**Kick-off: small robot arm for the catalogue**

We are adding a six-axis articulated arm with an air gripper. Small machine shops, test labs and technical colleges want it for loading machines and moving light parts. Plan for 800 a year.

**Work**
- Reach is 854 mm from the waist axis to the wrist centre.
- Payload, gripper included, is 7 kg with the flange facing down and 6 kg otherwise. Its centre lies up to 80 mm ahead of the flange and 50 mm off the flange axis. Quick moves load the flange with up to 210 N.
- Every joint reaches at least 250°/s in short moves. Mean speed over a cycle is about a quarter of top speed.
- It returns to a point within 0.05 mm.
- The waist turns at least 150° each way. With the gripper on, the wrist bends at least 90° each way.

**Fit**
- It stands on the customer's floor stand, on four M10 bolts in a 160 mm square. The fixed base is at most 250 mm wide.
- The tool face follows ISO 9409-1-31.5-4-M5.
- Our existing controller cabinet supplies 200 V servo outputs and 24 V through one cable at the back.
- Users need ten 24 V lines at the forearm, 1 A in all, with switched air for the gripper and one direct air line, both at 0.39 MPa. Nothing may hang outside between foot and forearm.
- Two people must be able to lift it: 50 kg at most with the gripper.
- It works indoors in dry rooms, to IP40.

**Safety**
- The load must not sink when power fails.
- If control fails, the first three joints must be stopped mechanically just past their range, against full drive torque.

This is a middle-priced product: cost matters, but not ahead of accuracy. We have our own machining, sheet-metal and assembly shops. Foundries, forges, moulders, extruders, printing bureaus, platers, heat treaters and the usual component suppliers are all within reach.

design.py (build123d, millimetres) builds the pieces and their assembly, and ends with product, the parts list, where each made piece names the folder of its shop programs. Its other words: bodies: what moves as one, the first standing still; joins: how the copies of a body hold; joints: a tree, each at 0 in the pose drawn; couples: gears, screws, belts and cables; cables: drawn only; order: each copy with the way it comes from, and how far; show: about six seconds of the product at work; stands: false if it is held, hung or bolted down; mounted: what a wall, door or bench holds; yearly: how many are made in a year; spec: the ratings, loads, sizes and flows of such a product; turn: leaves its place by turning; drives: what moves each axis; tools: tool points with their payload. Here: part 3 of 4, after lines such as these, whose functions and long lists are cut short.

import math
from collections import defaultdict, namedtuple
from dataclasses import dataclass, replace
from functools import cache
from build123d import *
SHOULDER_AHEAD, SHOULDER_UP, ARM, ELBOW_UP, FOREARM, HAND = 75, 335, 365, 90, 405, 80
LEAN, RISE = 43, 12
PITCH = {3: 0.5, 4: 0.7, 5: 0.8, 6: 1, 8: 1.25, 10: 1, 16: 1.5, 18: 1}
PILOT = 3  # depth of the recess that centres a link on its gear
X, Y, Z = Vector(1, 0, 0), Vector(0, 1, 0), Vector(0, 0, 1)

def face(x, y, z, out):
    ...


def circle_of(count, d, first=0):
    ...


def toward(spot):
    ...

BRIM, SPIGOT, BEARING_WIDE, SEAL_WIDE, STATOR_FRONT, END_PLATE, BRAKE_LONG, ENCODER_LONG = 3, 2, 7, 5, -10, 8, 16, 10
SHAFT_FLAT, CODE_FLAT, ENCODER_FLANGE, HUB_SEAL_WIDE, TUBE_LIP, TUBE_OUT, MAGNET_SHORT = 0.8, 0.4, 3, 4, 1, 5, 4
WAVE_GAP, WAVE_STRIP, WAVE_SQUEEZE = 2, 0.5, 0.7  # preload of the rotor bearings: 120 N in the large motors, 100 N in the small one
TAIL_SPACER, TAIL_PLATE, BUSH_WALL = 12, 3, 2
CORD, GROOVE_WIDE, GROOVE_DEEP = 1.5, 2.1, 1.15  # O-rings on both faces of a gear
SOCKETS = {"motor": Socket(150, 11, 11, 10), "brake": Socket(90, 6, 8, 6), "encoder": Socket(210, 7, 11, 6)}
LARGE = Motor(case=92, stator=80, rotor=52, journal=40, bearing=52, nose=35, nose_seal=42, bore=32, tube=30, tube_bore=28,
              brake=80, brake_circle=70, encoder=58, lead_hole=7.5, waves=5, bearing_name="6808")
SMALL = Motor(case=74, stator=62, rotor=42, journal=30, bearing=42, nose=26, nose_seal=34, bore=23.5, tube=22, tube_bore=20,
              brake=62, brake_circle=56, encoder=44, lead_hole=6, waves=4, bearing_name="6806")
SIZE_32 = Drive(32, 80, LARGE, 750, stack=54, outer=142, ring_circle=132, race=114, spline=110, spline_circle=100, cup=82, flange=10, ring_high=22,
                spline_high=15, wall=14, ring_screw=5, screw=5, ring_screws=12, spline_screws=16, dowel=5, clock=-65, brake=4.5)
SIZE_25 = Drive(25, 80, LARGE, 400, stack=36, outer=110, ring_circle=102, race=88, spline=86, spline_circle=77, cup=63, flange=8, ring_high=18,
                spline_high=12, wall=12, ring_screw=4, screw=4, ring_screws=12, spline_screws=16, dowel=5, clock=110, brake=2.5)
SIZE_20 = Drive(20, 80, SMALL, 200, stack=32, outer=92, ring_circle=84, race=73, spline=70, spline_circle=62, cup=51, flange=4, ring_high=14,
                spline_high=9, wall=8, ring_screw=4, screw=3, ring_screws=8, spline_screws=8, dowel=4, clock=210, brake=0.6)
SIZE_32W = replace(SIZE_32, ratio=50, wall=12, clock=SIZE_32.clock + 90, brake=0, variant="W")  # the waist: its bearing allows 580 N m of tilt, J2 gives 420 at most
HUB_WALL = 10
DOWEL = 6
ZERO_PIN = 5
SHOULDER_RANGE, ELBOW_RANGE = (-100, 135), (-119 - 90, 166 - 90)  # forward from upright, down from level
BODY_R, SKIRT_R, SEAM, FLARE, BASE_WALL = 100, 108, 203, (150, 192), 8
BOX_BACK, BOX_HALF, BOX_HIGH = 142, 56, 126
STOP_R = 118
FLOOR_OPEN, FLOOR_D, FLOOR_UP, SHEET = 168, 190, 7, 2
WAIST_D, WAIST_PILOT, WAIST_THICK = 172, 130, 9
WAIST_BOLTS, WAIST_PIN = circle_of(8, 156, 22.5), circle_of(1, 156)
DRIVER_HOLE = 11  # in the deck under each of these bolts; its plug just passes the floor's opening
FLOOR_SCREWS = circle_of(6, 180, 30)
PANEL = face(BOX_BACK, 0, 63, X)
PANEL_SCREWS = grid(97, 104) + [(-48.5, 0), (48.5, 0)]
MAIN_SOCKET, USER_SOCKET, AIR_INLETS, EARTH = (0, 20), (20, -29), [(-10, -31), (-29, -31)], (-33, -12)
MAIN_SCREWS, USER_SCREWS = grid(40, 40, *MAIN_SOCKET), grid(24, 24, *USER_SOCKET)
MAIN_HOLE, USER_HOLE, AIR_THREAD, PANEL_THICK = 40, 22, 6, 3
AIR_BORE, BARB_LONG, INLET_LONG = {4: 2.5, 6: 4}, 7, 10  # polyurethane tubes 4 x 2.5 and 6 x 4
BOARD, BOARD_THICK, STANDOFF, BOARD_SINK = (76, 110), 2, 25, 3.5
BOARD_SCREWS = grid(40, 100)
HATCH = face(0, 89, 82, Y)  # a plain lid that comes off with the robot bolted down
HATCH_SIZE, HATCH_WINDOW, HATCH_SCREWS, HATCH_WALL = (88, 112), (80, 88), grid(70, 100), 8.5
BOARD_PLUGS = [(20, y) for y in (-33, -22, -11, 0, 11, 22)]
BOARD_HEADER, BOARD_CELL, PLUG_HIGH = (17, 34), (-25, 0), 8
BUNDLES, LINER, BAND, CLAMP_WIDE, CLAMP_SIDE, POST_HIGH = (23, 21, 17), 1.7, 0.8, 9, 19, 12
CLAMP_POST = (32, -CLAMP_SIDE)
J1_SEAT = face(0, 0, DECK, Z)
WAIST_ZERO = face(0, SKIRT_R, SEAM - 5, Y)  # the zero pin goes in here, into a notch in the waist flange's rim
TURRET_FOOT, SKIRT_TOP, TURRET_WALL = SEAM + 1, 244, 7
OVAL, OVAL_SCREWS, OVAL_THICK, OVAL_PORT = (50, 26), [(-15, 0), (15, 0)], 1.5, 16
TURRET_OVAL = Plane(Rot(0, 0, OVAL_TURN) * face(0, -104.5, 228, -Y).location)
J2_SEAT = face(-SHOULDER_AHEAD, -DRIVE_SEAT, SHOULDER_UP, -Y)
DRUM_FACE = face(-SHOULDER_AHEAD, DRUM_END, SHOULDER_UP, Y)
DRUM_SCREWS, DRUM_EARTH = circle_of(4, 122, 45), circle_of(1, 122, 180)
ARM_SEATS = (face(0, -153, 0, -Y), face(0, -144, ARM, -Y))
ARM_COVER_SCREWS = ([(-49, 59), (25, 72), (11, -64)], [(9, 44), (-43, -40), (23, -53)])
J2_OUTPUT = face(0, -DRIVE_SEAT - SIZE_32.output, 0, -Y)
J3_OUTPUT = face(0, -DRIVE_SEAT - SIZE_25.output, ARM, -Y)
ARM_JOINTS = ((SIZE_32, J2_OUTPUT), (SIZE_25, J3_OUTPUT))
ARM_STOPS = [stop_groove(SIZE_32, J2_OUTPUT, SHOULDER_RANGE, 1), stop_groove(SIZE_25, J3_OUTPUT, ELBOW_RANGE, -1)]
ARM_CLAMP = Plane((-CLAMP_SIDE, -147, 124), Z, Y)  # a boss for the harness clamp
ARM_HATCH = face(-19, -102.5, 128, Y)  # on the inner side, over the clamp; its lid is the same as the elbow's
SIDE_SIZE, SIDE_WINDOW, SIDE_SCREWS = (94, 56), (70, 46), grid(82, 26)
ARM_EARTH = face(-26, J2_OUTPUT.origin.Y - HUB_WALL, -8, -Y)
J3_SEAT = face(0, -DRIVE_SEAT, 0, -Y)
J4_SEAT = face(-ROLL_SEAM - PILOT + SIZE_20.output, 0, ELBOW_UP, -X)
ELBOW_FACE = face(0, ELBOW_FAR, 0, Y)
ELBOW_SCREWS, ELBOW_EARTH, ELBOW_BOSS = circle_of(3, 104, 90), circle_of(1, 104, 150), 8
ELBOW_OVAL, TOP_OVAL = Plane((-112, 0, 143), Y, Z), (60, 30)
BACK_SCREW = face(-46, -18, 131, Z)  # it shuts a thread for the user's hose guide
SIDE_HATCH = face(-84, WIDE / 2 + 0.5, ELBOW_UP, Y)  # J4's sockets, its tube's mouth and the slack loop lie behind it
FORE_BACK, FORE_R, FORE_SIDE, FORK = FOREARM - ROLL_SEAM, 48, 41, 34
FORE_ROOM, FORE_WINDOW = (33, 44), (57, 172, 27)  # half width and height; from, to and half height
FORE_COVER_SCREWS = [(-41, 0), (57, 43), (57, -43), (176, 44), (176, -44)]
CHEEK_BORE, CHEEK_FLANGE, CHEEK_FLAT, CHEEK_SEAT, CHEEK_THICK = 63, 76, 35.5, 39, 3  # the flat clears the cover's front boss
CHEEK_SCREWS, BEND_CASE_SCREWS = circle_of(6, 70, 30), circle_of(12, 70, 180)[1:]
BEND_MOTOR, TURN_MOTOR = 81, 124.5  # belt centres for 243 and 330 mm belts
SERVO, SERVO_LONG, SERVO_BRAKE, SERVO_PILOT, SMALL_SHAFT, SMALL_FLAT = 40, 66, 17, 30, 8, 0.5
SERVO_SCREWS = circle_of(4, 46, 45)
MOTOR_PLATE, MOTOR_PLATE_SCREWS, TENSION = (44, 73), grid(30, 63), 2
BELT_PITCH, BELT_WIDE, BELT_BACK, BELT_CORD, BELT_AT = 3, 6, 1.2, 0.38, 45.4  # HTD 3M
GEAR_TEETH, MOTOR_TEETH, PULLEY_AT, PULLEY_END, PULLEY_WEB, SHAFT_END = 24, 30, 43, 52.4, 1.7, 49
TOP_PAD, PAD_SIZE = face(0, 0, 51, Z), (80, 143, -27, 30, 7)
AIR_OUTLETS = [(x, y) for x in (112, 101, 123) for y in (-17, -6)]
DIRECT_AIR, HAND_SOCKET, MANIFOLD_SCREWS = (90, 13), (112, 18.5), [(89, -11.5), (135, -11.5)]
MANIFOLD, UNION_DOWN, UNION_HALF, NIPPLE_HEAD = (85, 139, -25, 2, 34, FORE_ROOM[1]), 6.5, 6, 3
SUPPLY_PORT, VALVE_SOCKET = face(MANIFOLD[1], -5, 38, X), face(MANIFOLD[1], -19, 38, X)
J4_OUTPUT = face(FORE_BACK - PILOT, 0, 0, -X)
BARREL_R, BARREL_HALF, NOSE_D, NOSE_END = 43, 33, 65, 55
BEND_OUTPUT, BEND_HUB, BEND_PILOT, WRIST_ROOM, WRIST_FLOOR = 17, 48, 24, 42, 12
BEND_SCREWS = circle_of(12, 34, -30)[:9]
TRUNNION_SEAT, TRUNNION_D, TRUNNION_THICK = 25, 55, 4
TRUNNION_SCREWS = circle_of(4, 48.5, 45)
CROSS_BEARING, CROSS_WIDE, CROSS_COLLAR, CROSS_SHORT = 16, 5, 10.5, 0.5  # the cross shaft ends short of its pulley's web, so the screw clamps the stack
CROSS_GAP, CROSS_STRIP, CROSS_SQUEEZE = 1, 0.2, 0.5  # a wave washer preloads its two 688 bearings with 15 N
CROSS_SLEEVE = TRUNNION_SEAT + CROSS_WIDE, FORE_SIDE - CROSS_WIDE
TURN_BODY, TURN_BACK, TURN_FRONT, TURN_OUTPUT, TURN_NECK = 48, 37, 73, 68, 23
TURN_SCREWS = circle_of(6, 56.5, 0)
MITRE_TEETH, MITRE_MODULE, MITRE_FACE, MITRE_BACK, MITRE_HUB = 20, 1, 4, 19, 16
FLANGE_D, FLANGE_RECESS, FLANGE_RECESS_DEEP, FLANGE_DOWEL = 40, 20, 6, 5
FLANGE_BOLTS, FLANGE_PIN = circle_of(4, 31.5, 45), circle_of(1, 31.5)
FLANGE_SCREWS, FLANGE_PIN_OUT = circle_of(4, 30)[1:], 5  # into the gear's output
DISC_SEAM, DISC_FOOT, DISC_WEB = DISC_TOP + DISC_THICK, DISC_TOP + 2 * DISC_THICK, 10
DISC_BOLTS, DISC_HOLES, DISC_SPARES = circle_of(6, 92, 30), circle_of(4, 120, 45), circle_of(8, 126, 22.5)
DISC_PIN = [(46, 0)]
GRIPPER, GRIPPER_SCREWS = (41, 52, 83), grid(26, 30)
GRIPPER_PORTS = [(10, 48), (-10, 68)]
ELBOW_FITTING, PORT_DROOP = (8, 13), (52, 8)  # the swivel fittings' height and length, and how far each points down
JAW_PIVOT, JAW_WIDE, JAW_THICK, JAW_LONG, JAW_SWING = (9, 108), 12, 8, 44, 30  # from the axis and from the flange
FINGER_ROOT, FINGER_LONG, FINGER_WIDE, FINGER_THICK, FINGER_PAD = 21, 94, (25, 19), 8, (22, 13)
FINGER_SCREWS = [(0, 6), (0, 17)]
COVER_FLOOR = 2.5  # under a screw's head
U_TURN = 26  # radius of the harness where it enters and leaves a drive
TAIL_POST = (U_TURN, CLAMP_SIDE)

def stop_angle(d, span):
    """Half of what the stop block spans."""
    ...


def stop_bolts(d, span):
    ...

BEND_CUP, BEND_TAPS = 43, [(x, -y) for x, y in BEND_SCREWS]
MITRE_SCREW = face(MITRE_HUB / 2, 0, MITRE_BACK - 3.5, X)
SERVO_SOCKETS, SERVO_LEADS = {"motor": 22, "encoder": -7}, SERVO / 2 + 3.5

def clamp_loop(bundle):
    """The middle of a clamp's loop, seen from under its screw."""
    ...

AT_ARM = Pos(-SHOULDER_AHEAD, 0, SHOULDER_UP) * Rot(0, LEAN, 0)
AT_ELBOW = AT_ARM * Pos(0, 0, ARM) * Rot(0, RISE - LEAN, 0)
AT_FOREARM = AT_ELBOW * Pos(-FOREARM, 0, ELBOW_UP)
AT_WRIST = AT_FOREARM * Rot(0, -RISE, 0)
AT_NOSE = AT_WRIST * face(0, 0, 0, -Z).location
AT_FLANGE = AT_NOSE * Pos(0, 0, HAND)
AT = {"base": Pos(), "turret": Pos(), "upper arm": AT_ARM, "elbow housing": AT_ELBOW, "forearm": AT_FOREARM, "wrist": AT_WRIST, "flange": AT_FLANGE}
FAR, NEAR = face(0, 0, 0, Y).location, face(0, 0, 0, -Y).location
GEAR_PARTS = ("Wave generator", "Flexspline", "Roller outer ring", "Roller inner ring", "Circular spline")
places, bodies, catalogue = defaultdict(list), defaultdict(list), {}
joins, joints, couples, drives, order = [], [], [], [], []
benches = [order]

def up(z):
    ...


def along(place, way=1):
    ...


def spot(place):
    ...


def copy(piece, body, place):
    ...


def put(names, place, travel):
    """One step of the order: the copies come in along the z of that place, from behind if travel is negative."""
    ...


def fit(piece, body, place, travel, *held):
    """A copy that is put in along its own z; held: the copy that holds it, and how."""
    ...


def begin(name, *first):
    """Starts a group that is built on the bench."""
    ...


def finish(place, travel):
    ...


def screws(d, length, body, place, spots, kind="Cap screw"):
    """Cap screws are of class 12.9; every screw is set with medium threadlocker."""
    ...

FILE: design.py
def dowels(d, length, body, place, spots, into):
    """Pins that stand on the z = 0 of place, pressed into that copy."""
    # m6 in H7, both drawn at the nominal size
    piece = f"Dowel {d}x{length}"
    catalogue[piece] = {"bought": f"ISO2338 {d}x{length}"}
    names = put([copy(piece, body, place * Pos(*s)) for s in spots], place, length + 5)
    joins.extend([name, into, "press"] for name in names)


def bearing(kind, inner, outer, place, travel):
    return put([copy(f"Inner ring {kind}", inner, place), copy(f"Outer ring {kind}", outer, place)], place, travel)


def seated(rings, shaft, housing):
    joins.extend([[rings[0], shaft, "press"], [rings[1], housing, "press"]])


def hinge(name, on, moves, place, span=None, way=1):
    joints.append({"name": name, "type": "hinge", "on": on, "moves": moves, "at": spot(place), "axis": along(place, way), **({"range": list(span)} if span else {})})


def seal(shaft, bore, wide, body, place, travel, into):
    piece = f"Shaft seal {shaft}"
    catalogue[piece] = {"bought": f"low-friction grease shaft seal {shaft} x {bore} x {wide} FKM, one light lip", "finish": "black rubber", "material": "rubber FKM", "grams": round(bore / 9)}
    fit(piece, body, place, travel, into, "press")


def o_ring(bore, body, place, travel):
    catalogue[f"O ring {bore}"] = {"bought": f"ORING {bore}x{CORD}", "material": "rubber NBR"}
    fit(f"O ring {bore}", body, place, travel)


def stock_length(grip, d):
    return 5 * math.ceil((grip + 2 * d) / 5)


def mirrored(spots):
    return [(x, -y) for x, y in spots]


def build_motor(joint, d, fixed, seat):
    """The servomotor in its housing. Gives the housing, the shaft, the stator and the magnets."""
    m, rotor, motor = d.motor, f"{joint} rotor", seat * Rot(0, 0, d.clock)
    shoulder = d.case_end + PILOT
    housing = begin(f"{joint} drive", copy(f"Motor housing {d.size}", fixed, seat))
    stator = fit(f"Stator {d.size}", fixed, motor, -90, housing, "glue")
    fit(f"Wave washer {m.bearing}", fixed, seat * up(-WAVE_GAP), -80)
    shaft = begin(f"{joint} shaft", copy(f"Rotor shaft {d.name}", rotor, seat))
    magnets = fit(f"Rotor {d.size}", rotor, seat, -110, shaft, "glue")
    front = bearing(m.bearing_name, rotor, fixed, seat * up(-WAVE_GAP - BEARING_WIDE), 70)
    end = begin(f"{joint} end plate", copy(f"End plate {m.case}", fixed, motor * up(d.case_end)))
    rear = bearing(m.bearing_name, rotor, fixed, seat * up(shoulder - BEARING_WIDE), 15)
    fit(f"Lead bush {m.case}", fixed, motor * Pos(*m.lead_way[0], d.case_end), -15, end, "press")
    fit(f"Retainer {m.bearing}", fixed, motor * up(shoulder), 10)
    screws(3, 8, fixed, motor * up(shoulder + SHEET), m.retainer_screws, "Button screw")
    finish(seat, -50)  # pressed on by the inner ring, through the plate's bore
    fit(f"Snap ring {m.journal}", rotor, seat * up(shoulder - BEARING_WIDE), -40, shaft, "snap")
    finish(seat, -140)
    screws(3, 16, fixed, motor * up(d.plate_end) * Rot(180, 0, 0), circle_of(4, m.case_circle, 45))
    joins.extend([rings[0], shaft, "press"] for rings in (front, rear))
    return housing, shaft, stator, magnets


def close_motor(joint, d, fixed, seat, shaft):
    """Brake, encoder and tail plate. The brake's hub is pressed on with the shaft's nose standing on an anvil."""
    m, rotor, motor = d.motor, f"{joint} rotor", seat * Rot(0, 0, d.clock)
    back = lambda z: motor * up(z) * Rot(180, 0, 0)
    if d.brake:
        hub = copy(f"Brake hub {d.size}", rotor, seat * up(d.plate_end))
        put([copy(f"Brake {d.size}", fixed, motor * up(d.plate_end)), copy(f"Brake disc {d.size}", rotor, seat * up(d.plate_end)), hub], seat, -40)
        joins.append([hub, shaft, "press"])
    code = copy(f"Code disc {m.brake}", rotor, seat * up(d.brake_end))
    put([copy(f"Encoder {m.brake}", fixed, motor * up(d.brake_end)), code], seat, -40)
    joins.append([code, shaft, "glue"])
    screws(3, 25 if d.brake else 10, fixed, back(d.brake_end - ENCODER_FLANGE), mirrored(m.brake_screws))
    fit("Motor socket", fixed, motor * up(d.brake_end) * m.socket("motor"), -30)
    put([copy("Tail spacer", fixed, motor * Pos(*s, d.brake_end)) for s in m.tail_screws], seat, -30)
    tail = fit(f"Tail plate {m.case}", fixed, motor * up(d.back), -30)
    screws(3, 40 if d.brake else 25, fixed, back(d.back), mirrored(m.tail_screws))
    fit(f"Tube bush {m.tube}", fixed, seat * up(d.back), -20, tail, "press")


def build_drive(joint, d, fixed, moving, seat, link, span, rated, peak, speed, way=1, buffer=None):
    """Builds a drive on the bench and bolts it into its link. way is -1 where that link is the one that the joint moves; a joint with a stop block names its buffer."""
    m, rotor = d.motor, f"{joint} rotor"
    dowels(d.dowel, {"waist": 40, "shoulder": 50, "elbow": 45, "roll": 24}[joint], fixed, seat * up(-d.dowel_in), d.dowel_spot, link)
    housing, shaft, stator, magnets = build_motor(joint, d, fixed, seat)
    seal(m.journal, m.bearing, SEAL_WIDE, fixed, seat * up(d.flange + SPIGOT - SEAL_WIDE), 55, housing)
    o_ring(d.spline + 2, fixed, seat * up(d.flange - GROOVE_DEEP / 2), 55)
    gear = put([copy(f"{part} {d.name}", body, seat) for part, body in zip(GEAR_PARTS, (rotor, fixed, fixed, moving, moving))], seat, 60)
    joins.append([gear[0], shaft, "press"])  # with the shaft's bare tail on an anvil, so that the 3 to 5.5 kN pass through no bearing
    close_motor(joint, d, fixed, seat, shaft)
    finish(seat, 160)
    shared = stop_bolts(d, span) if buffer else []
    if buffer:
        segment = begin(f"{joint} stop", copy(f"{joint.title()} stop", fixed, seat * up(d.ring_top)))
        for side in (1, -1):
            end = Rot(0, 0, side * stop_angle(d, span)) * face(d.stop_circle / 2, 0, (d.lug_top + d.stop_top) / 2, Y * side).location
            fit(buffer, fixed, seat * end, 10, segment, "glue")
        finish(seat, 30)
        screws(d.ring_screw, stock_length(d.stop_top - d.ring_screw, d.ring_screw), fixed, seat * up(d.stop_top - d.ring_screw), shared)
    screws(d.ring_screw, stock_length(d.ring_top, d.ring_screw), fixed, seat * up(d.ring_top), [s for s in d.ring_spots if s not in shared])
    hinge(joint, *(fixed, moving)[::way], seat * up(d.ring_top - d.ring_high / 2), span)
    hinge(rotor, fixed, rotor, seat)
    couples.append({"follows": rotor, "drive": joint, "ratio": way * (d.ratio + 1), "between": [gear[0], gear[4 if way > 0 else 1]], "unit": True})
    drives.append({"joint": joint, "by": [stator, magnets], "rated": rated, "peak": peak, "speed": speed, "brake": bool(d.brake)})


def bolt_hub(d, body, output, reach=50):
    """Turns the gear's output to the holes of its link, and bolts the two together."""
    for part in GEAR_PARTS[3:]:
        places[f"{part} {d.name}"][-1] = output * up(-d.output)
    screws(d.screw, stock_length(HUB_WALL + d.spline_high, d.screw), body, output * up(HUB_WALL), d.spline_spots)
    order[-1]["travel"] = reach
    fit(f"Grommet {d.motor.tube}", body, output * up(d.back - TUBE_OUT - d.output), -80, f"Cable tube {d.name}-1", "press")


def by_way_of(link, *moves):
    """The last step comes round corners: its moves from its place outward, in that link's directions."""
    path = [[round(v, 4) for v in (link * Pos(*move)).position - link.position] for move in moves]
    benches[-1][-1] = {"put": benches[-1][-1]["put"], "path": path}


def fit_pulley(body, place, piece="Pulley"):
    name = fit(piece, body, place, 15)
    screws(3, 6, body, place * up(SHAFT_END + PULLEY_WEB), [(0, 0)], "Button screw")
    return name


def fit_mitre_gear(body, place):
    name = fit("Mitre gear", body, place, -20)
    screws(3, 4, body, place * MITRE_SCREW.location * up(SMALL_SHAFT / 2 - SMALL_FLAT + 4 - MITRE_HUB / 2), [(0, 0)], "Set screw")
    return name

def fit_cover(piece, body, place, spots, d):
    fit(piece, body, place, 30)
    screws(d, 8 if d == 3 else 10, body, place * up(COVER_FLOOR), spots)


def fit_oval(piece, body, place):
    fit(piece, body, place, 15)
    screws(4, 8, body, place * up(OVAL_THICK), OVAL_SCREWS, "Button screw")


def fit_hub(d, link, body, output):
    """The seals that shut the gear's grease in, and the tube that guards the harness from the rotor shaft, bonded on its shoulder; its far end runs in the tail plate's bush."""
    seal(d.motor.nose, d.motor.nose_seal, HUB_SEAL_WIDE, body, output * up(HUB_SEAL_WIDE) * Rot(180, 0, 0), 60, link)
    o_ring(d.cup + 2, body, output * up(GROOVE_DEEP / 2), -60)
    fit(f"Cable tube {d.name}", body, output * up(-d.output), -60, link, "glue")
    if d.motor is LARGE:
        fit("Hub grommet", body, output * up(HUB_WALL), 50, f"Cable tube {d.name}-1", "press")


def fit_clamp(body, place, bundle, post=True):
    """A lined clamp, laid round the harness and screwed shut. Gives the middle of its loop, in that link's coordinates."""
    if post:
        fit("Clamp post", body, place, 50)
    here = place * up(POST_HIGH * post)
    put([copy(f"{part} {bundle}", body, here) for part in ("Cable clamp", "Clamp liner")], here, 45)
    screws(4, 8, body, here * up(2 * BAND), [(0, 0)])
    return tuple((AT[body].inverse() * here * clamp_loop(bundle).location).position)


def fit_tail_clamp(body, d, seat, bundle):
    return fit_clamp(body, AT[body] * seat.location * Rot(0, 0, d.clock) * Pos(*TAIL_POST, d.back) * Rot(180, 0, 0), bundle)


def fit_earth(body, plane, length):
    """A ring terminal on a bare, machined face of a casting. Gives the mouth of its barrel."""
    for k, piece in enumerate(("Earth lock washer", "Earth lug")):
        fit(piece, body, AT[body] * plane.location * up(0.8 * k), 50)
    screws(4, length, body, AT[body] * plane.location * up(1.6), [(0, 0)])
    return Plane(plane.location * face(0, 12, 2.6, Y).location)


# Ratings: (motor torque - drag of the shaft seals) x ratio x 0.75, or the gear's limit where that is less.
#       motor, drag N m   in all   gives   gear's rated, peak   rpm into the gear, allowed
# J1    3.2, 0.06         51       120     99, 281              3190, 4800
# J2    3.2, 0.06         81       191     153, 395             4050, 4800
# J3    1.8, 0.06         81       106     82, 178              5060, 5600
# J4    0.64, 0.035       81       37      34, 74               5540, 6500
# J5    0.32              80       19      16, 37               6830, 7300
# J6    0.32              40       9       7, 23                5500, 8500
# Top speed is for the short moves of a cycle, whose mean is 30% of it at most. Within its 400 W, J3 gives 82 N m up to 200 degrees a second and 42 at top speed.
# At that duty the seals of J3 and J4 (32 and 20 W at top speed) and their brake coils warm the elbow by 14 K. Each encoder reports its temperature to the controller.

# Base, J1 and turret
order.append({"put": [copy("Base", "base", Pos())]})
build_drive("waist", SIZE_32W, "base", "turret", J1_SEAT.location, "Base-1", (-170, 170), 99, 281, 375)
J1_OUT = J1_SEAT.location * up(SIZE_32W.output)
fit_hub(SIZE_32W, begin("waist flange", copy("Waist flange", "turret", J1_OUT)), "turret", J1_OUT)
dowels(DOWEL, 16, "turret", up(TURRET_FOOT - WAIST_THICK), WAIST_PIN, "Waist flange-1")
finish(J1_OUT, 170)
bolt_hub(SIZE_32W, "turret", J1_OUT)
fit("Turret", "turret", Pos(), 40)
screws(6, 20, "turret", face(0, 0, TURRET_FOOT - WAIST_THICK, -Z).location, WAIST_BOLTS)
benches[-1][-1]["travel"] = 220
plugs = [copy("Deck plug", "base", J1_SEAT.location * Pos(*s, -13)) for s in WAIST_BOLTS]
joins += [[name, "Base-1", "press"] for name in put(plugs, J1_SEAT.location, -200)]
screws(8, 12, "base", up(SEAM), [(STOP_R, 0)])
fit("Zero plug", "base", WAIST_ZERO.location, 15, "Base-1", "press")

# J2 and upper arm
J2_OUT, J3_OUT = AT_ARM * J2_OUTPUT.location, AT_ARM * J3_OUTPUT.location
build_drive("shoulder", SIZE_32, "turret", "upper arm", J2_SEAT.location, "Turret-1", [a + LEAN for a in SHOULDER_RANGE], 153, 395, 300, buffer="Buffer")
begin("upper arm", copy("Upper arm", "upper arm", AT_ARM))
for size, output in ((SIZE_32, J2_OUT), (SIZE_25, J3_OUT)):
    fit_hub(size, "Upper arm-1", "upper arm", output)
finish(J2_OUT, 190)
bolt_hub(SIZE_32, "upper arm", J2_OUT)

# Elbow housing with J3 and J4
begin("elbow unit", copy("Elbow housing", "elbow housing", AT_ELBOW))
build_drive("elbow", SIZE_25, "elbow housing", "upper arm", AT_ELBOW * J3_SEAT.location, "Elbow housing-1",
            [a - LEAN + RISE for a in ELBOW_RANGE], 82, 178, 375, way=-1, buffer="Elbow buffer")
build_drive("roll", SIZE_20, "elbow housing", "forearm", AT_ELBOW * J4_SEAT.location, "Elbow housing-1", (-190, 190), 34, 74, 410)
finish(J3_OUT, -165)
bolt_hub(SIZE_25, "upper arm", J3_OUT)

# Forearm
J4_OUT, AT_PAD = AT_FOREARM * J4_OUTPUT.location, AT_FOREARM * TOP_PAD.location
AT_ROOF = AT_FOREARM * up(FORE_ROOM[1])
fit_hub(SIZE_20, begin("forearm", copy("Forearm", "forearm", AT_FOREARM)), "forearm", J4_OUT)
finish(J4_OUT, 140)
bolt_hub(SIZE_20, "forearm", J4_OUT, 260)
by_way_of(AT_ELBOW, (16, 0, 0), (0, 75, 0))
fit("Relief bush", "forearm", J4_OUT * up(HUB_WALL), 15)
by_way_of(AT_FOREARM, (-15, 0, 0), (0, -70, 0))
plugs = [copy("Blanking plug", "forearm", AT_FOREARM * face(59 if abs(z) > 20 else 52, 0, 0, -X).location * Pos(y, z)) for y, z in SIZE_20.spline_spots]
joins += [[name, "Forearm-1", "press"] for name in put(plugs, J4_OUT, 110)]
union = fit("Air union", "forearm", AT_ROOF * Pos(*DIRECT_AIR), -35)
by_way_of(AT_FOREARM, (0, 0, -35), (0, 60, 0))
fit("Union nut", "forearm", AT_PAD * Pos(*DIRECT_AIR), 15)
begin("valves", copy("Valve manifold", "forearm", AT_FOREARM), *[copy("Solenoid valve", "forearm", AT_FOREARM * Pos(x, 0, 0)) for x, _ in AIR_OUTLETS[::2]])
fit("Supply nipple", "forearm", AT_FOREARM * SUPPLY_PORT.location, 15)
finish(AT_FOREARM, -30)
by_way_of(AT_FOREARM, (0, 0, -30), (0, -70, 0))
screws(3, 12, "forearm", AT_PAD, MANIFOLD_SCREWS, "Button screw")
outlets = put([copy("Air fitting", "forearm", AT_ROOF * Pos(*s)) for s in AIR_OUTLETS], AT_PAD, 15)
for outlet, s in zip(outlets[2:], AIR_OUTLETS[2:]):  # one port of each valve is always under pressure
    fit("Air plug 4", "forearm", AT_ROOF * Pos(*s, 12), 15, outlet, "press")  # held by the fitting's toothed collet
fit("Air plug 6", "forearm", AT_ROOF * Pos(*DIRECT_AIR, 13.5), 15, union, "press")  # likewise
fit("Hand socket", "forearm", AT_PAD * Pos(*HAND_SOCKET), 25)
fit("Socket cap", "forearm", AT_PAD * Pos(*HAND_SOCKET), 20)

# Wrist with the J6 gear, hung in the fork between the J5 gear and the trunnion
WRIST_FAR, WRIST_NEAR, FORE_FAR, FORE_NEAR = AT_WRIST * FAR, AT_WRIST * NEAR, AT_FOREARM * FAR, AT_FOREARM * NEAR
TURN_IN = AT_NOSE * Rot(0, 0, 180 / MITRE_TEETH)
begin("wrist unit", copy("Wrist", "wrist", AT_WRIST))
begin("turn gear", copy("Turn gear case", "wrist", AT_NOSE), copy("Turn gear output", "flange", AT_NOSE), copy("Turn gear input", "turn input", TURN_IN))
fit_mitre_gear("turn input", TURN_IN)
finish(AT_NOSE, 60)
screws(3, 16, "wrist", AT_NOSE * up(NOSE_END + 10), TURN_SCREWS)
begin("tool flange", copy("Tool flange", "flange", AT_FLANGE))  # both dowels are pressed in on the bench, so that the gear's bearing takes none of the force
dowels(FLANGE_DOWEL, 10, "flange", AT_NOSE * up(TURN_OUTPUT - FLANGE_PIN_OUT + 10) * Rot(180, 0, 0), FLANGE_PIN, "Tool flange-1")
dowels(FLANGE_DOWEL, 16, "flange", AT_FLANGE * up(-6.5), FLANGE_PIN, "Tool flange-1")
finish(AT_FLANGE, 25)
screws(4, 12, "flange", AT_FLANGE * up(-6), FLANGE_SCREWS)
finish(J4_OUT, 110)
begin("bend gear", copy("Bend gear case", "forearm", FORE_FAR), copy("Bend gear output", "wrist", WRIST_FAR), copy("Bend gear input", "bend input", FORE_FAR))
fit_pulley("bend input", FORE_FAR)
finish(FORE_FAR, 35)
screws(3, 8, "forearm", FORE_FAR * up(CHEEK_SEAT + CHEEK_THICK), BEND_CASE_SCREWS)
screws(4, 12, "wrist", WRIST_NEAR * up(-WRIST_FLOOR), BEND_SCREWS)
benches[-1][-1]["travel"] = 70
begin("cross drive", copy("Trunnion", "wrist", WRIST_NEAR))
located = bearing("688", "cross shaft", "wrist", WRIST_NEAR * up(TRUNNION_SEAT), -10)
fit("Cross shaft", "cross shaft", WRIST_NEAR, -35)  # a tube through the trunnion backs up the inner ring
fit("Bearing sleeve", "cross shaft", WRIST_NEAR, 25)
fit(f"Wave washer {CROSS_BEARING}", "wrist", WRIST_NEAR * up(CROSS_SLEEVE[1] - CROSS_GAP), 20)
floating = bearing("688", "cross shaft", "wrist", WRIST_NEAR * up(CROSS_SLEEVE[1]), 20)
fit_mitre_gear("cross shaft", WRIST_NEAR)
cheek_bearing = bearing("6805", "wrist", "forearm", WRIST_NEAR * up(FORK), 25)
fit("Spacer", "cross shaft", WRIST_NEAR, 15)
fit_pulley("cross shaft", WRIST_NEAR)
finish(WRIST_NEAR, 45)
screws(3, 10, "wrist", WRIST_NEAR * up(TRUNNION_SEAT + TRUNNION_THICK), TRUNNION_SCREWS)
fit("Cheek cap", "forearm", FORE_NEAR, 25)
screws(3, 8, "forearm", FORE_NEAR * up(CHEEK_SEAT + CHEEK_THICK), CHEEK_SCREWS)
joins.append([cheek_bearing[0], "Trunnion-1", "press"])
seated(located, "Cross shaft-1", "Trunnion-1")
joins.append([floating[0], "Cross shaft-1", "press"])
hinge("bend", "forearm", "wrist", WRIST_NEAR, (-120 - 90 - RISE, 120 - 90 - RISE))
hinge("turn", "wrist", "flange", AT_NOSE * up(TURN_OUTPUT - 7), (-360, 360))
hinge("bend input", "forearm", "bend input", FORE_FAR * up(CHEEK_SEAT))
hinge("turn input", "wrist", "turn input", AT_NOSE * up(TURN_BACK))
hinge("cross shaft", "wrist", "cross shaft", WRIST_NEAR * up(FORK))
couples += [{"follows": "bend input", "drive": "bend", "ratio": 100, "between": ["Bend gear input-1", "Bend gear output-1"], "unit": True},
            {"follows": "turn input", "drive": "turn", "ratio": -50, "between": ["Turn gear input-1", "Turn gear output-1"], "unit": True},
            {"follows": "cross shaft", "drive": "turn input", "ratio": -1, "between": ["Mitre gear-2", "Mitre gear-1"]}]

for axis, side, centres, driven, wheel, rating in (
        ("bend", FORE_FAR, BEND_MOTOR, "bend input", "Pulley-1", {"rated": 16, "peak": 37, "speed": 410}),
        ("turn", FORE_NEAR, TURN_MOTOR, "cross shaft", "Pulley-2", {"rated": 7, "peak": 23, "speed": 660, "with": "bend"})):
    here, rotor = side * Pos(centres, 0, 0) * Rot(0, 0, 180 * (side is FORE_FAR)), f"{axis} rotor"
    servo = [copy("Wrist motor", "forearm", here), copy("Wrist motor rotor", rotor, here)]
    begin(f"{axis} motor", *servo)
    fit("Motor plate", "forearm", here * up(FORE_SIDE), 20)
    screws(3, 8, "forearm", here * up(FORE_SIDE + SHEET), SERVO_SCREWS, "Button screw")
    pinion = fit_pulley(rotor, here, "Motor pulley")
    finish(here, 95)
    screws(3, 8, "forearm", here * up(FORE_SIDE + SHEET), MOTOR_PLATE_SCREWS)
    belt = copy(f"{axis.title()} belt", "forearm", side)
    order.append({"put": [belt], "in_place": "wound"})  # an endless belt, looped on with the motor slid forward
    hinge(rotor, "forearm", rotor, here * up(FORK))
    couples.append({"follows": rotor, "drive": driven, "between": [pinion, wheel], "belt": belt})
    drives.append({"joint": axis, "by": servo, "brake": True, **rating})

# Connector plate, board and covers
AT_PANEL, AT_FLOOR = PANEL.location * up(PANEL_THICK), up(FLOOR_UP - SHEET)
AT_EARTH = PANEL.location * Pos(*EARTH) * Rot(0, 180, 0)
begin("panel", copy("Connector plate", "base", PANEL.location))
screws(4, 12, "base", AT_PANEL, [EARTH])
for k, piece in enumerate(("Earth lock washer", "Earth lug", "Earth nut")):
    fit(piece, "base", AT_EARTH * up(0.8 * k), 15)
put([copy(piece, "base", AT_PANEL * Pos(*s)) for piece, s in zip(("Valve inlet", "Air inlet"), AIR_INLETS)], AT_PANEL, 25)
put([copy("Inlet nut", "base", PANEL.location * Pos(*s) * Rot(0, 180, 0)) for s in AIR_INLETS], AT_PANEL, -20)
finish(AT_PANEL, 20)
screws(4, 10, "base", AT_PANEL, PANEL_SCREWS)
for socket, where, spots in (("Main socket", MAIN_SOCKET, MAIN_SCREWS), ("User socket", USER_SOCKET, USER_SCREWS)):
    fit(socket, "base", AT_PANEL * Pos(*where), 30)
    screws(3, 6, "base", AT_PANEL * up(3), spots)
AT_BOARD = HATCH.location * up(-HATCH_WALL - STANDOFF - BOARD_THICK)
begin("board", copy("Battery board", "base", AT_BOARD))
put([copy("Standoff", "base", AT_BOARD * Pos(*s, BOARD_THICK)) for s in BOARD_SCREWS], AT_BOARD, 15)
screws(3, 8, "base", AT_BOARD * Rot(180, 0, 0), BOARD_SCREWS)
finish(AT_BOARD, -2)
by_way_of(AT["base"], (0, -2, 0), (0, 0, -150))
screws(3, 10, "base", HATCH.location * up(-BOARD_SINK), BOARD_SCREWS)  # on bare metal: they earth the screens
fit("Battery hatch", "base", HATCH.location, 15)
screws(4, 8, "base", HATCH.location * up(SHEET), HATCH_SCREWS, "Button screw")
begin("floor", copy("Bottom plate", "base", AT_FLOOR))
FLOOR_GRIP = fit_clamp("base", Pos(*CLAMP_POST, FLOOR_UP), BUNDLES[0])
finish(AT_FLOOR, -70)
screws(4, 8, "base", AT_FLOOR * Rot(180, 0, 0), FLOOR_SCREWS, "Button screw")
fit_tail_clamp("turret", SIZE_32, J2_SEAT, BUNDLES[0])
ARM_GRIP = fit_clamp("upper arm", AT_ARM * ARM_CLAMP.location, BUNDLES[1], post=False)
fit_tail_clamp("elbow housing", SIZE_25, J3_SEAT, BUNDLES[1])
EARTH_LUGS = {"upper arm": fit_earth("upper arm", ARM_EARTH, 6)}
for link, rim, (screw,) in (("turret", DRUM_FACE, DRUM_EARTH), ("elbow housing", ELBOW_FACE, ELBOW_EARTH)):
    EARTH_LUGS[link] = fit_earth(link, Plane(rim.location * Pos(*screw) * toward(screw) * Rot(0, 0, 90)), 8)
for link, hatch in (("elbow housing", SIDE_HATCH), ("upper arm", ARM_HATCH)):
    fit("Elbow hatch", link, AT[link] * hatch.location, 15)
    screws(4, 10, link, AT[link] * hatch.location * up(SHEET), SIDE_SCREWS, "Button screw")
screws(4, 8, "elbow housing", AT_ELBOW * BACK_SCREW.location, [(0, 0)], "Button screw")
for (d, output), stop in zip(ARM_JOINTS, ARM_STOPS):  # the gauge pin's holes, shut from inside the arm once the zeros are set
    hole = face(d.ring_circle / 2, stop.face.origin.Y - 1, output.origin.Z, -Y)
    fit("Pin hole plug", "upper arm", AT_ARM * hole.location, 14, "Upper arm-1", "press")
    by_way_of(AT_ARM, (0, -14, 0), (-20, 0, 0), (0, -60, 0))
for piece, seat, spots in zip(("Lower arm cover", "Upper arm cover"), ARM_SEATS, ARM_COVER_SCREWS):
    fit_cover(piece, "upper arm", AT_ARM * seat.location, spots, 4)
fit_cover("Shoulder cap", "turret", DRUM_FACE.location, DRUM_SCREWS, 4)
fit_cover("Elbow cap", "elbow housing", AT_ELBOW * ELBOW_FACE.location, ELBOW_SCREWS, 4)
for side in (FORE_NEAR, FORE_FAR):
    fit_cover("Forearm cover", "forearm", side * up(FORE_SIDE), FORE_COVER_SCREWS, 3)
fit_oval("Oval plate", "turret", TURRET_OVAL.location)
fit_oval("Top plate", "elbow housing", AT_ELBOW * ELBOW_OVAL.location)

# Tool
fit("Tool adapter", "flange", AT_FLANGE, 25)
fit("Upper disc", "flange", AT_FLANGE, 25)
screws(5, 16, "flange", AT_FLANGE * up(DISC_WEB), FLANGE_BOLTS)
dowels(DOWEL, 12, "flange", AT_FLANGE * up(DISC_SEAM - 6.5), DISC_PIN, "Upper disc-1")
JAWS = {name: AT_FLANGE * Rot(0, 0, a) * Pos(0, *JAW_PIVOT) for name, a in (("near jaw", 0), ("far jaw", 180))}
begin("hand", copy("Gripper body", "flange", AT_FLANGE), copy("Gripper rod", "flange", AT_FLANGE), *[copy("Gripper jaw", name, here) for name, here in JAWS.items()])
fit("Lower disc", "flange", AT_FLANGE, -20)
screws(5, 16, "flange", AT_FLANGE * up(DISC_FOOT - 8) * Rot(180, 0, 0), GRIPPER_SCREWS)
PORT_ELBOWS = [face(x, GRIPPER[1] / 2, z, Y).location * Rot(0, 0, -droop) for (x, z), droop in zip(GRIPPER_PORTS, PORT_DROOP)]
for port in PORT_ELBOWS:
    fit("Air elbow", "flange", AT_FLANGE * port, 15)
for k, (name, here) in enumerate(JAWS.items()):
    outside = here * face(0, JAW_THICK / 2 + FINGER_THICK, FINGER_ROOT, -Y).location
    steel = begin(f"{name} finger", copy("Finger", name, outside))
    fit("Finger pad", name, outside * Pos(0, FINGER_LONG - FINGER_PAD[0] / 2, FINGER_PAD[1]), 10, steel, "glue")
    finish(outside, -30)
    screws(4, 12, name, outside * up(4) * Rot(0, 180, 0), FINGER_SCREWS)
    hinge(name, "flange", name, here * face(0, 0, 0, -X).location, (0, JAW_SWING))
    drives.append({"joint": name, "by": ["Gripper body-1", f"Gripper jaw-{k + 1}"], "rated": 1.8, "peak": 2.2, "speed": 300})
finish(AT_FLANGE, 25)
screws(6, 25, "flange", AT_FLANGE * up(DISC_FOOT - 7), DISC_BOLTS)


# ---- Harness. A stop on its way: the body, a point in that link's coordinates, and the radius of the bend there.
def world(body, point):
    return (AT[body] * Pos(*point)).position


def run(stops, offset=Vector()):
    """For each stop, the points and directions of a lead that lies offset from the middle of the bundle."""
    points, found = [world(body, point) for body, point, _ in stops], []
    ways = [(b - a).normalized() for a, b in zip(points, points[1:])]
    for k, ((body, _, radius), point) in enumerate(zip(stops, points)):
        before, after = ways[max(k - 1, 0)], ways[min(k, len(ways) - 1)]
        angle = before.get_angle(after)
        reach = radius * math.tan(math.radians(angle) / 2)
        found.append([(body, point - before * reach + offset, before)])
        if angle > 0.1:
            offset = offset.rotate(Axis((0, 0, 0), before.cross(after)), angle)
            found[-1].append((body, point + after * reach + offset, after))
    return found


def branch(start, ahead, corners, radius):
    """Leads on from a point of the bundle: straight ahead, then round these corners of the same link."""
    body, point, way = start
    local = lambda p: tuple((AT[body].inverse() * Pos(p)).position)
    return sum(run([(body, p, radius) for p in (local(point), local(point + way * ahead), *map(tuple, corners))])[1:], [])


def backward(points):
    return [(body, point, -way) for body, point, way in points[::-1]]


def cable(d, finish, points):
    apart = [point for k, point in enumerate(points) if k == 0 or (point[1] - points[k - 1][1]).length > 0.3]
    return {"d": d, "finish": finish, "through": [[body, [round(v, 2) for v in p], [round(v, 4) for v in way]] for body, p, way in apart]}


def behind(d, seat, x, bundle):
    """A corner of the U-turn that the harness makes through the clamp on a drive's tail plate."""
    return tuple((seat.location * Rot(0, 0, d.clock) * Pos(x, 0, d.back - POST_HIGH - clamp_loop(bundle).origin.Z)).position)


MAIN_Z = PANEL.origin.Z + MAIN_SOCKET[1]
J2_LANE, J3_LANE = (output.origin.Y - HUB_WALL - 15 for _, output in ARM_JOINTS)  # midway between a hub and its cover's seat
SWING, SWING_LONG = 13, 45  # the harness swings out under each cover, clear of the grommet
TRUNK = {
    "socket": ("base", (BOX_BACK + PANEL_THICK - 20, 0, MAIN_Z), 0), "box": ("base", (108, 0, MAIN_Z), 28), "bay": ("base", (76, 0, FLOOR_GRIP[2]), 28),
    "floor clamp": ("base", (FLOOR_GRIP[0] + CLAMP_WIDE, 0, FLOOR_GRIP[2]), 0), "floor": ("base", (-1, 0, FLOOR_GRIP[2]), U_TURN),
    "J1 out": ("turret", (0, 0, TURRET_FOOT), 0),
    **{f"hump {k}": ("turret", corner, 28) for k, corner in enumerate([(0, 0, 270), (73, -17, 251), (34, -85, 222), (-53, 37, 286)])},
    "drum": ("turret", behind(SIZE_32, J2_SEAT, 2 * U_TURN, BUNDLES[0]), U_TURN), "J2 in": ("turret", behind(SIZE_32, J2_SEAT, 0, BUNDLES[0]), U_TURN),
    "J2 out": ("upper arm", (0, J2_LANE - SWING, 0), U_TURN), "arm foot": ("upper arm", (0, J2_LANE, SWING_LONG), 40), "arm": ("upper arm", (0, J2_LANE, 90), 200),
    "arm low": ("upper arm", (0, ARM_GRIP[1], ARM_GRIP[2] - 12), 200), "arm clamp": ("upper arm", (0, ARM_GRIP[1], ARM_GRIP[2] + 20), 200),
    "arm top": ("upper arm", (0, J3_LANE, ARM - 120), 200), "arm head": ("upper arm", (0, J3_LANE, ARM - SWING_LONG), 40), "J3 in": ("upper arm", (0, J3_LANE - SWING, ARM), U_TURN),
    "J3 out": ("elbow housing", behind(SIZE_25, J3_SEAT, 0, BUNDLES[1]), U_TURN), "lug": ("elbow housing", behind(SIZE_25, J3_SEAT, 2 * U_TURN, BUNDLES[1]), 24),
    **{f"loop {k}": ("elbow housing", corner, 24) for k, corner in enumerate([(-24, 12, 45), (-98, 19, 9), (-89, -31, 64), (4, -38, 54), (3, 0, ELBOW_UP)])},
    "J4 in": ("elbow housing", (J4_SEAT.origin.X - SIZE_20.back + 3 * TUBE_OUT, 0, ELBOW_UP), 0), "J4 out": ("forearm", (J4_OUTPUT.origin.X - HUB_WALL, 0, 0), 0),
}
# Screened, torsion-rated robot cable with thin ETFE insulation; cores in mm2
MOTOR_LEAD, BRAKE_LEAD, ENCODER_LEAD, EARTH_LEAD = "orange plastic", (3, "black plastic"), (4.5, "brown plastic"), (2.5, "yellow plastic")  # 2 x 0.2; 6 x 0.1; 1.5
LEADS = {"J1 motor": (6.5, MOTOR_LEAD), "J2 motor": (6.5, MOTOR_LEAD), "J3 motor": (6, MOTOR_LEAD), "J4 motor": (5, MOTOR_LEAD),  # 4 x 0.75, 0.75, 0.5, 0.25
         "J5 motor": (5.5, MOTOR_LEAD), "J6 motor": (5.5, MOTOR_LEAD),  # 4 x 0.25, and 2 x 0.14 for the brake
         **{f"J{k} brake": BRAKE_LEAD for k in (2, 3, 4)}, **{f"J{k} encoder": ENCODER_LEAD for k in range(1, 7)}, "board": (6, "brown plastic"),
         **{f"{link} earth": EARTH_LEAD for link in ("base", *EARTH_LUGS)},
         "user": (5, "grey plastic"), "valves": (4.5, "white plastic"), "air": (4, "blue plastic"), "direct air": (6, "blue plastic")}  # 10 x 0.14; 7 x 0.14
# Where each lead lies in the bundle at J1, at J2 and J3, and at J4
SLOTS = {
    "J2 motor": [(-5.5, 6.1)], "J3 motor": [(0.6, -3.4), (-3.9, -6.3)], "J4 motor": [(-8.9, 1.4), (-7.3, 3.1)],
    "J5 motor": [(-3.7, 0.4), (-3.3, 6.4), (4.1, -4)], "J6 motor": [(0.8, 3.9), (2.2, 6), (-5.7, 0.6)], "J2 brake": [(-2.3, 9.7)],
    "J3 brake": [(-3.2, -5.9), (-7.9, -4.2)], "J4 brake": [(5.1, -3), (-0.3, -9)], "J2 encoder": [(3.4, 8.6)],
    "J3 encoder": [(7.1, 5.9), (-5.5, -1.3)], "J4 encoder": [(9, 1.9), (3.8, -1.2)], "J5 encoder": [(8.8, -2.6), (8.2, 0.1), (-4.5, -4.3)],
    "J6 encoder": [(6.5, -6.5), (7, -4.3), (-0.4, -6.2)], "upper arm earth": [(-5.4, -8.6), (-0.1, 9.2)], "turret earth": [(0.4, 10.2)],
    "elbow housing earth": [(-0.3, 7.8), (-9.1, -1.3)], "user": [(2.3, -8.7), (3.3, -7.2), (5.9, 0.9)], "valves": [(4.7, 0.7), (7, 4.4), (-1.6, 6)],
    "air": [(-2.2, -9.2), (0.4, -3.8), (2.6, 5.9)], "direct air": [(-7.3, -4.2), (-0.9, 1.2), (0.4, 1.2)],
}
# Ways from the bundle to a socket: straight on, round the corners, and straight into its mouth. Feeds lie in the base, spurs in the links
FEEDS = {
    "J1 encoder": (20, (0, 67, 48), (-5, 60, 20), 17), "J1 motor": (7, (8, -15, 36), 33), "J2 encoder": (17, (44, 63, 78), (39, 71, 86), 29),
    "J3 encoder": (17, (53, 30, 49), (51, 38, 53), 40), "J4 encoder": (13, (56, 25, 38), (39, 67, 60), 35), "J5 encoder": (11, (57, 26, 33), (43, 58, 48), 51),
    "J6 encoder": (17, (54, 27, 27), (39, 68, 41), 48), "air": (28, 12), "base earth": (18, (117, -21, 85), 8),
    "board": (9, (69, 49, 95), (42, 74, 81), 33), "direct air": (18, 14), "user": (8, 6),
}
SPURS = {
    "J2 brake": (7, (-65, 94, 328), 6), "J2 encoder": (12, 15), "J2 motor": (23, 24), "J3 brake": (7, (-27, 69, 46), 12),
    "J3 encoder": (35, (10, 58, 47), 19), "J3 motor": (43, (35, 78, 46), 21), "J4 brake": (8, 9), "J4 encoder": (14, 62), "J4 motor": (17, 12),
    "J5 encoder": (6, 57), "J5 motor": (13, 64), "J6 encoder": (6, 13), "J6 motor": (14, 22), "air": (12, 11), "direct air": (13, 41),
    "elbow housing earth": (18, (-30, 68, 26), 8), "turret earth": (14, 5), "upper arm earth": (37, (-21, -126, 29), 5),
    "user": (8, (145, 14, 24), 19), "valves": (13, 15),
}


def socket_mouth(d, seat, kind):
    return Plane(seat.location * Rot(0, 0, d.clock) * d.motor.socket(kind) * up(d.back - SOCKETS[kind].out + 5) * Rot(180, 0, 0))


def in_panel(spot, deep=20):
    return face(*PANEL.from_local_coords((*spot, PANEL_THICK - deep)), -X)


def on_board(spot):
    return Plane(AT_BOARD * Pos(*spot, BOARD_THICK + PLUG_HIGH))


def lead_ends():
    """For each lead, its socket in the base unless that is the main one; and the stop where it leaves the bundle, with its socket in that link."""
    sources = {**{f"J{k} encoder": on_board(plug) for k, plug in enumerate(BOARD_PLUGS, 1)},
               "user": in_panel(USER_SOCKET), "air": in_panel(AIR_INLETS[0], INLET_LONG), "direct air": in_panel(AIR_INLETS[1], INLET_LONG)}
    loads = {f"{axis} {kind}": (stop, socket_mouth(d, seat, kind)) for kind in SOCKETS
             for axis, d, seat, stop in (("J2", SIZE_32, J2_SEAT, "drum"), ("J3", SIZE_25, J3_SEAT, "J3 out"), ("J4", SIZE_20, J4_SEAT, "lug"))}
    loads |= {f"{link} earth": (stop, EARTH_LUGS[link]) for link, stop in (("turret", "drum"), ("upper arm", "J2 out"), ("elbow housing", "J3 out"))}
    loads |= {f"{axis} {kind}": ("J4 out", face(x + 6, side * y, -SERVO_LEADS, X)) for kind, y in SERVO_SOCKETS.items()
              for axis, x, side in (("J5", BEND_MOTOR, 1), ("J6", TURN_MOTOR, -1))}
    loads |= {"user": ("J4 out", face(*HAND_SOCKET, TOP_PAD.origin.Z - 9, -Z)), "air": ("J4 out", SUPPLY_PORT.offset(NIPPLE_HEAD)), "valves": ("J4 out", VALVE_SOCKET.offset(-4)),
              "direct air": ("J4 out", face(DIRECT_AIR[0] + UNION_HALF, DIRECT_AIR[1], FORE_ROOM[1] - UNION_DOWN, X))}
    return sources, loads


def base_ends():
    """Both sockets of the leads that stay in the base."""
    pin = lambda y, z: in_panel((y, MAIN_SOCKET[1] + z))
    return {"J1 motor": (pin(-15.5, 0), socket_mouth(SIZE_32W, J1_SEAT, "motor")), "J1 encoder": (on_board(BOARD_PLUGS[0]), socket_mouth(SIZE_32W, J1_SEAT, "encoder")),
            "board": (pin(15.5, 0), on_board(BOARD_HEADER)), "base earth": (pin(-12, 12), Plane(AT_EARTH * face(0, 12, 2.6, Y).location))}


def spur(start, mouth, way, d):
    ahead, *corners, straight = way
    return branch(start, ahead, [*corners, mouth.offset(straight).origin, mouth.origin], 3 * d)


def in_trunk(name, first, last):
    """The points of a lead between two stops of the trunk."""
    stops = list(TRUNK)
    lanes = [run(list(TRUNK.values()), Vector(0, *slot)) for slot in SLOTS[name]]
    lane = lambda k: (k >= stops.index("J2 out")) + (k >= stops.index("J4 in"))
    return [point for k in range(stops.index(first), stops.index(last) + 1) for point in lanes[lane(k)][k]]


def harness():
    found, (sources, loads) = [], lead_ends()
    for name in SPURS:
        (d, colour), (last, socket) = LEADS[name], loads[name]
        points = in_trunk(name, "floor clamp" if name in sources else "socket", last)
        feed = spur(backward(points)[-1], sources[name], FEEDS[name], d) if name in sources else []
        found.append(cable(d, colour, backward(feed) + points + spur(points[-1], socket, SPURS[name], d)))
    for name, (source, socket) in base_ends().items():
        start = ("base", source.origin, source.z_dir)
        found.append(cable(*LEADS[name], [start, *spur(start, socket, FEEDS[name], LEADS[name][0])]))
    for k, (d, body, seat) in enumerate(((SIZE_32W, "base", J1_SEAT), (SIZE_32, "turret", J2_SEAT), (SIZE_25, "elbow housing", J3_SEAT), (SIZE_20, "elbow housing", J4_SEAT)), 1):
        ends = [seat.location * Rot(0, 0, d.clock) * Pos(*d.motor.lead_way[0], z) for z in (STATOR_FRONT - d.stack, d.brake_end - ENCODER_FLANGE)]
        found.append(cable(*LEADS[f"J{k} motor"], sum(run([(body, tuple(end.position), 0) for end in ends]), [])))  # from the winding to its socket
    for k, ((x, y), port, colour) in enumerate(zip(AIR_OUTLETS, PORT_ELBOWS, ("#8fa3c8 plastic", "#c8283c plastic"))):
        ahead, mouth = (tuple((port * Pos(out, 0, ELBOW_FITTING[0])).position) for out in (55 - 28 * k, 6))
        bends = [("forearm", (x, y, FORE_ROOM[1] + 6), 0), ("forearm", (x, y, 90 + 6 * k), 16 + 4 * k), ("forearm", (131 + 3 * k, -54 - 3 * k, 84 + 5 * k), 22 + 4 * k),
                 ("forearm", (138 + 3 * k, -66 - 3 * k, -30), 200), ("flange", (82 + 3 * k, 42 + 3 * k, 91 + 4 * k), 30),
                 *[("flange", (42, 38, 95), 24)] * k, ("flange", ahead, 24), ("flange", mouth, 0)]
        found.append(cable(4, colour, sum(run(bends), [])))
    return found


# ---- What the pieces are made of, and what is bought
CREAM, BLUE, CREAM_PLASTIC = "#efe9da paint", "#27377a paint", "#efe9da plastic"
CAST, ALLOY, SHEET_STEEL = "aluminium A356", "aluminium 6061-T6", "mild steel S235"
MADE = [
    (["Base"], CAST, BLUE),
    (["Turret", "Upper arm", "Elbow housing", "Forearm", "Wrist"], CAST, CREAM),
    (["Lower arm cover", "Upper arm cover", "Shoulder cap", "Elbow cap", "Forearm cover"], "ABS", CREAM_PLASTIC),
    ([f"{part} {n}" for part in ("Motor housing", "Cable tube") for n in (32, 25, 20)] + ["Cable tube 32W"], ALLOY, "aluminium"),
    (["End plate 92", "End plate 74", "Waist flange", "Trunnion", "Cheek cap", "Upper disc", "Lower disc"], ALLOY, "aluminium"),
    (["Elbow hatch"], "aluminium 5052-H32", CREAM),
    (["Tool adapter"], ALLOY, "black anodised aluminium"),
    (["Rotor shaft 32", "Rotor shaft 32W", "Rotor shaft 25", "Rotor shaft 20", "Cross shaft"], "alloy steel 42CrMo4", "steel"),
    (["Tool flange", "Finger", "Shoulder stop", "Elbow stop"], "steel C45", "blackened steel"),
    (["Bottom plate", "Battery hatch", "Connector plate", "Motor plate", "Retainer 52", "Retainer 42", "Tail plate 92", "Tail plate 74"], SHEET_STEEL, "zinc steel"),
    (["Oval plate", "Top plate"], "stainless steel 304", "stainless steel"),
    (["Finger pad"], "rubber NBR", "black rubber"),
    (["Battery board"], "FR4", "green plastic"),
]


def threads(d, z0, z1, spots, male=False, plane=Plane.XY):
    return [{"male": male, "d": d, "pitch": PITCH[d], "from": list(plane.from_local_coords((*s, z0))), "to": list(plane.from_local_coords((*s, z1)))} for s in spots]

def sold(name, finish, material="steel", **parts):
    """One bought article: for each of its pieces the grams, or the grams and the threads."""
    for piece, data in parts.items():
        grams, tapped = data if isinstance(data, tuple) else (data, None)
        catalogue[piece.replace("_", " ")] = {"bought": name, "finish": finish, "material": material, "grams": grams, **({"threads": tapped} if tapped else {})}


def pieces():
    large = (280, 230, 850, 720, 440, 990, 240)
    for d, grams, torque in ((SIZE_32W, large, 3.2), (SIZE_32, large, 3.2), (SIZE_25, (135, 120, 400, 350, 230, 660, 145), 1.8),
                             (SIZE_20, (60, 80, 210, 200, 115, 340, 88), 0.64)):
        m, n = d.motor, d.size
        tapped = threads(d.screw, d.spline_foot, d.spline_foot - d.ring_high, d.spline_spots)
        sold(f"hat-type strain wave gear size {n}, {d.ratio}:1, with sealed crossed roller bearing", "steel",
             **dict(zip((f"{part} {d.name}" for part in GEAR_PARTS), (*grams[:3], (grams[3], tapped), grams[4]))))
        motor = f"frameless AC servomotor {m.stator} x {d.stack} with epoxy-potted winding, 200 V {d.watts} W {torque} N m, to {4500 if n == 32 else 6000} rpm"
        sold(motor, "copper", **{f"Stator {n}": grams[5]})
        sold(motor, "steel", **{f"Rotor {n}": grams[6]})
        if d.brake:
            sold(f"spring-applied brake {m.brake} x {BRAKE_LONG} with splined hub, 24 V 9 W {d.brake} N m", "blackened steel",
                 **dict(zip((f"Brake {n}", f"Brake hub {n}", f"Brake disc {n}"), (350, 30, 12) if m is LARGE else (205, 22, 7))))
    for m, grams in ((LARGE, (45, 25)), (SMALL, (30, 17))):
        encoder = f"multi-turn absolute encoder with temperature sensor, 17 bit, 5 V, spigot {m.pilot}, steel hub with flatted bore {m.code}"
        sold(encoder, "black anodised aluminium", "aluminium", **{f"Encoder {m.brake}": grams[0]})
        sold(encoder, "steel", **{f"Code disc {m.brake}": grams[1]})
        sold(f"flanged plain bush {m.tube} x {m.tube + 2 * BUSH_WALL} for sheet metal", "dark grey plastic", "acetal (POM)", **{f"Tube bush {m.tube}": 1.5})
        catalogue[f"Wave washer {m.bearing}"] = {"bought": f"wave washer for a bearing bore of {m.bearing}, {m.waves} waves", "material": "spring steel", "grams": 1.5, "flexible": True}
        catalogue[f"Snap ring {m.journal}"] = {"bought": f"snap ring circlip SW {m.journal} for a shaft", "material": "spring steel", "grams": 3, "flexible": True}
    sold("ball bearing 6808-2RZ 40 x 52 x 7", "steel", Inner_ring_6808=12, Outer_ring_6808=21)
    sold("ball bearing 6806-2RZ 30 x 42 x 7", "steel", Inner_ring_6806=9, Outer_ring_6806=16)
    sold("keyed and latched connector housing, 4 poles at 4.2 pitch, 600 V 13 A", "white plastic", "PA6", Motor_socket=4)
    sold(f"spacer sleeve 3.2 x 6 x {TAIL_SPACER}", "zinc steel", Tail_spacer=2)
    for d, piece, grams in ((SIZE_32, "Buffer", 1.3), (SIZE_25, "Elbow buffer", 0.5)):
        sold(f"half-round urethane buffer {d.stop_wide:g} x {d.stop_top - d.lug_top:g}, 95 Shore A", "#c8862a rubber", "TPU", **{piece: grams})
    sold("ball bearing 6805-2Z 25 x 37 x 7", "steel", Inner_ring_6805=8, Outer_ring_6805=14)  # its shields close the wrist's seam
    catalogue.update({f"{part} ring 688": {"bought": "BEARING 688"} for part in ("Inner", "Outer")})
    sold(f"hexagon spacer M3 x {STANDOFF}, female", "zinc steel", Standoff=(4, threads(3, 0, STANDOFF, [(0, 0)])))
    end_tap = threads(3, SHAFT_END, SHAFT_END - 6, [(0, 0)])
    sold("flat strain wave gear unit size 17, 100:1, with input shaft and crossed roller bearing", "steel", Bend_gear_case=250,
         Bend_gear_output=(195, threads(4, BEND_OUTPUT, BEND_OUTPUT + 9, BEND_TAPS)), Bend_gear_input=(60, end_tap))
    sold("strain wave gear unit size 14, 50:1, with input shaft and crossed roller bearing", "blackened steel", Turn_gear_case=330,
         Turn_gear_output=(140, threads(4, TURN_OUTPUT, TURN_OUTPUT - 8, FLANGE_SCREWS)), Turn_gear_input=50)
    sold("AC servomotor 40 square, 200 V 100 W 0.32 N m, to 6000 rpm, with short shaft, slim 24 V holding brake and multi-turn absolute encoder", "black paint",
         Wrist_motor=(430, threads(3, FORE_SIDE, FORE_SIDE - 8, SERVO_SCREWS)), Wrist_motor_rotor=(90, end_tap))
    sold(f"toothed pulley HTD {GEAR_TEETH}-3M with flatted bore", "aluminium", "aluminium", Pulley=8)
    sold(f"toothed pulley HTD {MOTOR_TEETH}-3M with two rims and flatted bore", "aluminium", "aluminium", Motor_pulley=12)
    sold("hardened bevel gear, mitre, module 1, 20 teeth, bore 8", "steel", Mitre_gear=(14, threads(3, 0, -4, [(0, 0)], plane=MITRE_SCREW)))
    for bundle in BUNDLES[:2]:
        sold(f"rubber-lined cable clamp DIN 3016, {bundle - 1} x {CLAMP_WIDE}", "zinc steel", **{f"Cable clamp {bundle}": 6})
        sold(f"rubber-lined cable clamp DIN 3016, {bundle - 1} x {CLAMP_WIDE}", "black rubber", "rubber CR", **{f"Clamp liner {bundle}": 2})
    sold(f"hexagon spacer M4 x {POST_HIGH}, male and female", "zinc steel", Clamp_post=(4, threads(4, POST_HIGH, 3, [(0, 0)]) + threads(4, 0, -5, [(0, 0)], True)))
    sold("serrated lock washer DIN 6798 for M4", "zinc steel", Earth_lock_washer=0.2)
    sold("crimp ring terminal M4, 1.5 mm2", "tin", "copper", Earth_lug=1)
    sold(f"rubber blanking plug for a hole of {ZERO_PIN}", "black rubber", "silicone", Zero_plug=0.2)
    sold(f"plain rubber plug for a hole of {ZERO_PIN}, 14 long", "black rubber", "silicone", Pin_hole_plug=0.4)
    sold(f"plain rubber plug for a hole of {DRIVER_HOLE}, 10 long", "black rubber", "silicone", Deck_plug=1.2)
    sold("rubber blanking plug for a hole of 10", "#efe9da rubber", "silicone", Blanking_plug=0.5)
    catalogue.update({"Earth nut": {"bought": "ISO4032 M4"}, "Inlet nut": {"bought": "ISO4032 M6"}, "Union nut": {"bought": "ISO4035 M10x1"}})
    for m in (LARGE, SMALL):
        sold(f"insulating cable bush for a hole of {m.lead_hole}", "black rubber", "silicone", **{f"Lead bush {m.case}": 0.2})
        sold(f"push-on end grommet for a tube of {m.tube}", "black rubber", "rubber NBR", **{f"Grommet {m.tube}": 1})
    sold(f"flanged grommet for a bore of {LARGE.tube_bore}", "black rubber", "rubber NBR", Hub_grommet=1.5)
    sold(f"split strain relief bush for a hole of {SMALL.tube_bore}", "black rubber", "rubber NBR", Relief_bush=1.5)
    for d in (4, 6):
        sold(f"blanking plug for a push-in fitting of {d}", "black plastic", "PA6", **{f"Air plug {d}": 0.5})
    sold("bulkhead elbow M10 x 1, push-in for 6 mm tube, barbed inside", "chrome", "brass", Air_union=(16, threads(10, 0, 13.5, [(0, 0)], True)))
    sold("spacer ring 8 x 10.5 x 2", "steel", Spacer=0.5)
    sold("spacer sleeve 8 x 10.5 x 6", "steel", Bearing_sleeve=1.6)
    catalogue[f"Wave washer {CROSS_BEARING}"] = {"bought": f"wave washer for a bearing bore of {CROSS_BEARING}, 3 waves", "material": "spring steel", "grams": 0.1, "flexible": True}
    for piece, centres in (("Bend belt", BEND_MOTOR), ("Turn belt", TURN_MOTOR)):
        sold(f"toothed belt HTD {2 * centres + (GEAR_TEETH + MOTOR_TEETH) / 2 * BELT_PITCH:g}-3M-{BELT_WIDE}", "black rubber", "rubber CR", **{piece: 4})
    sold("power inlet socket for the controller's cable, keyed, 72 poles, 250 V 13 A on the 24 motor poles", "aluminium", "aluminium", Main_socket=110)
    sold("keyed round panel connector, 19 poles, 24 V 1 A", "aluminium", "aluminium", User_socket=35)
    sold("keyed round panel connector M16, 10 poles, 24 V 1 A", "blackened steel", "brass", Hand_socket=(20, threads(16, 0, -9, [(0, 0)], True) + threads(18, 5, 15, [(0, 0)], True)))
    sold("screw-on dust cap M18 x 1", "#c8202a plastic", "PA6", Socket_cap=(4, threads(18, 7, 15, [(0, 0)])))
    sold("push-in air fitting M5 with sealing ring, for 4 mm tube", "black plastic", "brass", Air_fitting=(3, threads(5, 0, -4, [(0, 0)], True)))
    sold("swivel push-in elbow air fitting M5 with sealing ring, for 4 mm tube", "chrome", "brass", Air_elbow=(4, threads(5, 0, -4, [(0, 0)], True)))
    sold("barbed air fitting M5 with sealing ring, for 4 x 2.5 tube", "chrome", "brass", Supply_nipple=(2, threads(5, 0, -4, [(0, 0)], True)))
    for piece, tube in (("Valve inlet", 4), ("Air inlet", 6)):
        sold(f"push-in bulkhead air fitting M6, barbed inside for {tube} x {AIR_BORE[tube]} tube", "chrome", "brass", **{piece: (12, threads(AIR_THREAD, 0, -INLET_LONG, [(0, 0)], True))})
    sold("manifold with three 5/2 double-solenoid valves, 24 V 0.35 W", "light grey plastic", "aluminium",
         Valve_manifold=(30, threads(3, MANIFOLD[5], MANIFOLD[5] - 7, MANIFOLD_SCREWS) + threads(5, MANIFOLD[5], MANIFOLD[5] - 5.5, AIR_OUTLETS)
                         + threads(5, 0, -5, [(0, 0)], plane=SUPPLY_PORT)), Solenoid_valve=15)
    ports = [t for x, z in GRIPPER_PORTS for t in threads(5, 0, -5, [(0, 0)], plane=face(x, GRIPPER[1] / 2, z, Y))]
    taps = [t for x, z in FINGER_SCREWS for t in threads(4, 0, -JAW_THICK, [(0, 0)], plane=face(x, JAW_THICK / 2, FINGER_ROOT + z, Y))]
    sold("pneumatic angular gripper actuator, double-acting cylinder of bore 25", "aluminium", "aluminium",
         Gripper_body=(400, threads(5, DISC_FOOT, DISC_FOOT + 10, GRIPPER_SCREWS) + ports), Gripper_jaw=(40, taps))
    sold(catalogue["Gripper body"]["bought"], "blackened steel", Gripper_rod=30)
    made = {name: {"folder": name.lower().replace(" ", "_"), "material": material, "finish": finish} for names, material, finish in MADE for name in names}
    return {**made, **catalogue}
